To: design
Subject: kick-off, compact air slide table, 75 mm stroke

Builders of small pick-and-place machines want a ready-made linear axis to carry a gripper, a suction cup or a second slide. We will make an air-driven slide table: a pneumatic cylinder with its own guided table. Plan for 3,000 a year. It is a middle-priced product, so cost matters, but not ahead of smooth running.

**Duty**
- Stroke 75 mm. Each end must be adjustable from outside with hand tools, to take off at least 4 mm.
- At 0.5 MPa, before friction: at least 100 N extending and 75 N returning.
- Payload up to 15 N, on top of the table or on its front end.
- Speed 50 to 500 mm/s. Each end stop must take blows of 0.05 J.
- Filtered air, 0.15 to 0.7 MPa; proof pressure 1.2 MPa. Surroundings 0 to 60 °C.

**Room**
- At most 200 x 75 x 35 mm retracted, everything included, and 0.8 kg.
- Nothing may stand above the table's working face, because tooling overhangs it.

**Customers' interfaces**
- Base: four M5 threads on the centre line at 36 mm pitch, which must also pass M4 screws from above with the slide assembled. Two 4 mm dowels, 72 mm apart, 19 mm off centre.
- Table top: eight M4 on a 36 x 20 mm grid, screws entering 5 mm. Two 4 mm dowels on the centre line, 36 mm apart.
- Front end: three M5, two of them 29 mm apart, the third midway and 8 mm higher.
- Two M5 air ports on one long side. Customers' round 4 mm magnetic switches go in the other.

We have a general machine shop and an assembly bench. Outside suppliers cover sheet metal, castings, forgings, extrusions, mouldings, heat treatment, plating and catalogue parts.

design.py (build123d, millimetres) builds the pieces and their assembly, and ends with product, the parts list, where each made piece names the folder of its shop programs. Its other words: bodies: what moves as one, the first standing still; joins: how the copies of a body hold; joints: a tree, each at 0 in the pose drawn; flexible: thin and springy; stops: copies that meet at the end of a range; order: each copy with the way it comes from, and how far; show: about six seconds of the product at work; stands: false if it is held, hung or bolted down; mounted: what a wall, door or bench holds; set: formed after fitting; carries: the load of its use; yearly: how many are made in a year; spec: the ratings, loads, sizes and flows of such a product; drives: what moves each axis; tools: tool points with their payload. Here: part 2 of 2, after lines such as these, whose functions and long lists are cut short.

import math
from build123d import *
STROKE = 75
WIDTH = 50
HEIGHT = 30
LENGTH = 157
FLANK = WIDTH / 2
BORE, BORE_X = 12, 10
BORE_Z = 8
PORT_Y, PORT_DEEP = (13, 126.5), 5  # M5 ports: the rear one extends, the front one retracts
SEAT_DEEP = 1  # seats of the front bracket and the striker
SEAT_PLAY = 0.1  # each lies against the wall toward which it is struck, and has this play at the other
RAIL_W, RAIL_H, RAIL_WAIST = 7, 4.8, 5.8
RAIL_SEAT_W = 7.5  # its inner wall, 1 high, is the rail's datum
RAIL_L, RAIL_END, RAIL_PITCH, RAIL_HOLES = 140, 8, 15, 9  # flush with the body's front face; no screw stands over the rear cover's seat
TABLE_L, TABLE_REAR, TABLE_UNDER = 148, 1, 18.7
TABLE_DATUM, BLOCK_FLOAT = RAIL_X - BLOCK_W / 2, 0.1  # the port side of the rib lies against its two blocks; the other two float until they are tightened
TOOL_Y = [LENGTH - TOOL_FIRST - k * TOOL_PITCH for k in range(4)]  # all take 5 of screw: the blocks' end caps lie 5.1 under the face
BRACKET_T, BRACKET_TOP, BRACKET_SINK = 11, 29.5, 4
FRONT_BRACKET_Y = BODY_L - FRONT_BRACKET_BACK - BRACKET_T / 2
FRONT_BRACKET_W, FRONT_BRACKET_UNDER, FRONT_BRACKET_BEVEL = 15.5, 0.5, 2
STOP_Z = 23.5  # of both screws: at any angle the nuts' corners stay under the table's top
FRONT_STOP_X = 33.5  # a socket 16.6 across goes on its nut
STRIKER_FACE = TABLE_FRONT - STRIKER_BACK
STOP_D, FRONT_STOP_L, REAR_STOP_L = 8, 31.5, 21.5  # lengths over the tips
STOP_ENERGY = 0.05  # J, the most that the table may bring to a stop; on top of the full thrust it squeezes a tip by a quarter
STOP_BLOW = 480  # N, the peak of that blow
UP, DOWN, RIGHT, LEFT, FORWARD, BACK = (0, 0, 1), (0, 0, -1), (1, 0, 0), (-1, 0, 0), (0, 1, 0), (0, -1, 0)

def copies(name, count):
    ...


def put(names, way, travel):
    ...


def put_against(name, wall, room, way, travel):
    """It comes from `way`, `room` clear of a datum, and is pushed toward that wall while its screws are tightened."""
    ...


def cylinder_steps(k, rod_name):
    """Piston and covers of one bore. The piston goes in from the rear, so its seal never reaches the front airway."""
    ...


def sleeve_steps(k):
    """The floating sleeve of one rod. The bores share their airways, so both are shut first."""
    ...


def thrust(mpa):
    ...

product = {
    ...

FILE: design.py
    # Supply: filtered air, 0.15 to 0.7 MPa, from the machine's 5/2 valve and speed controllers to the two M5 ports. The slide has no wiring of its own.
    # Both pistons drive, and the ratings are their sum going out; coming in they give 85 and 119 N
    # Top speed and full payload don't hold together: the speed controllers are set so that table (0.31 kg) and load meet a stop with STOP_ENERGY at most.
    "drives": [{"joint": "slide", "by": ["Body-1", "Piston-1"], "rated": thrust(0.5), "peak": thrust(0.7), "speed": 500, "brake": False}],
    "tools": [{"on": "Table-1", "at": [0, (TOOL_Y[0] + TOOL_Y[1]) / 2, HEIGHT], "payload_kg": 1.5}],
    "carries": [{"on": ["Table-1"], "newtons": 15}],
    "stands": False,
    "mounted": ["Body-1"],  # inside a machine, whose guard keeps fingers from the striker and from behind the end plate
    "order": [
        {"put": ["Body-1"]},
        *cylinder_steps(1, "Magnet rod-1"),
        *cylinder_steps(2, "Plain rod-1"),
        *sleeve_steps(1),
        *sleeve_steps(2),
        # The blocks come on their rails and are pushed aside for each screw
        put_against("Rail-1", RIGHT, (RAIL_SEAT_W - RAIL_W) / 2, UP, 15),
        put_against("Rail-2", LEFT, (RAIL_SEAT_W - RAIL_W) / 2, UP, 15),
        put(copies("Rail screw", 2 * RAIL_HOLES), UP, 15),
        put(["Guide block-2", "Guide block-4"], BACK, 75),
        put(["Guide block-1", "Guide block-3"], BACK, 40),
        {"group": "end plate", "steps": [{"put": ["End plate-1"]}, put("Return pad-1", BACK, 10)]},
        {"group": "table", "steps": [
            {"put": ["Table-1"]}, put("Strike pin-1", BACK, 10), put(copies("End plate dowel", 2), FORWARD, 10), put("@end plate", FORWARD, 15), put(copies("End plate screw", 2), FORWARD, 20)]},
        # The forks drop over the sleeves as the table comes down on its blocks; the datum side is tightened first
        put_against("@table", RIGHT, BLOCK_FLOAT / 2, UP, 35),
        put(copies("Block screw", 16)[8:], UP, 15),
        put(copies("Block screw", 16)[:8], UP, 15),
        put_against("Striker-1", BACK, SEAT_PLAY / 2, RIGHT, 10),
        put(copies("Striker screw", 2), RIGHT, 20),
        put_against("Front bracket-1", FORWARD, SEAT_PLAY / 2, RIGHT, 10),
        put(copies("Front bracket screw", 2), RIGHT, 25),
        put("Rear bracket-1", BACK, 10),
        put(copies("Rear bracket screw", 4), BACK, 20),
        {"group": "front stop", "steps": [{"put": ["Front stop screw-1"]}, put("Stop tip-1", BACK, 10)]},
        put("@front stop", FORWARD, 35),
        put("Lock nut-1", FORWARD, 15),
        {"group": "rear stop", "steps": [{"put": ["Rear stop screw-1"]}, put("Stop tip-2", FORWARD, 10)]},
        put("@rear stop", BACK, 20),
        put("Lock nut-2", BACK, 15),
    ],
    "show": [
        {"move": {"slide": STROKE}, "seconds": 1.2}, {"move": {"slide": STROKE}, "seconds": 0.6}, {"move": {"slide": 0}, "seconds": 1.2}, {"move": {"slide": 0}, "seconds": 0.6},
        {"move": {"slide": STROKE}, "seconds": 0.6}, {"move": {"slide": STROKE}, "seconds": 0.6}, {"move": {"slide": 0}, "seconds": 0.6}, {"move": {"slide": 0}, "seconds": 0.6},
    ],
    "spec": {
        "grams": 700,
        "size": [LENGTH + REAR_STOP_L - TABLE_REAR, WIDTH - SEAT_DEEP + FRONT_BRACKET_W, HEIGHT],
        "impact_joules": STOP_ENERGY,
        "mates": [["Body-1", "M5"], ["Table-1", "M4"], ["End plate-1", "M5"]],
        "loads": [{"in": "Body-1", "bar": 12}, {"on": "Table-1", "newtons": 15, "way": list(DOWN)}, {"joint": "slide", "newtons": thrust(0.7)},
                  {"on": "Striker-1", "newtons": STOP_BLOW, "way": list(BACK), "at": [FRONT_STOP_X, STRIKER_FACE, STOP_Z]},
                  {"on": "Front bracket-1", "newtons": STOP_BLOW, "way": list(FORWARD), "at": [FRONT_STOP_X, FRONT_BRACKET_Y, STOP_Z]},
                  {"on": "Rear bracket-1", "newtons": STOP_BLOW, "way": list(BACK), "at": [0, -BRACKET_T / 2, STOP_Z]}],
        "flows": [{"of": "air", "bar": 7, "in": [FLANK - 1, y, BORE_Z], "out": [-BORE_X, y - 1, BORE_Z + 4.5], "bore": 1.5} for y in PORT_Y],
    },
}
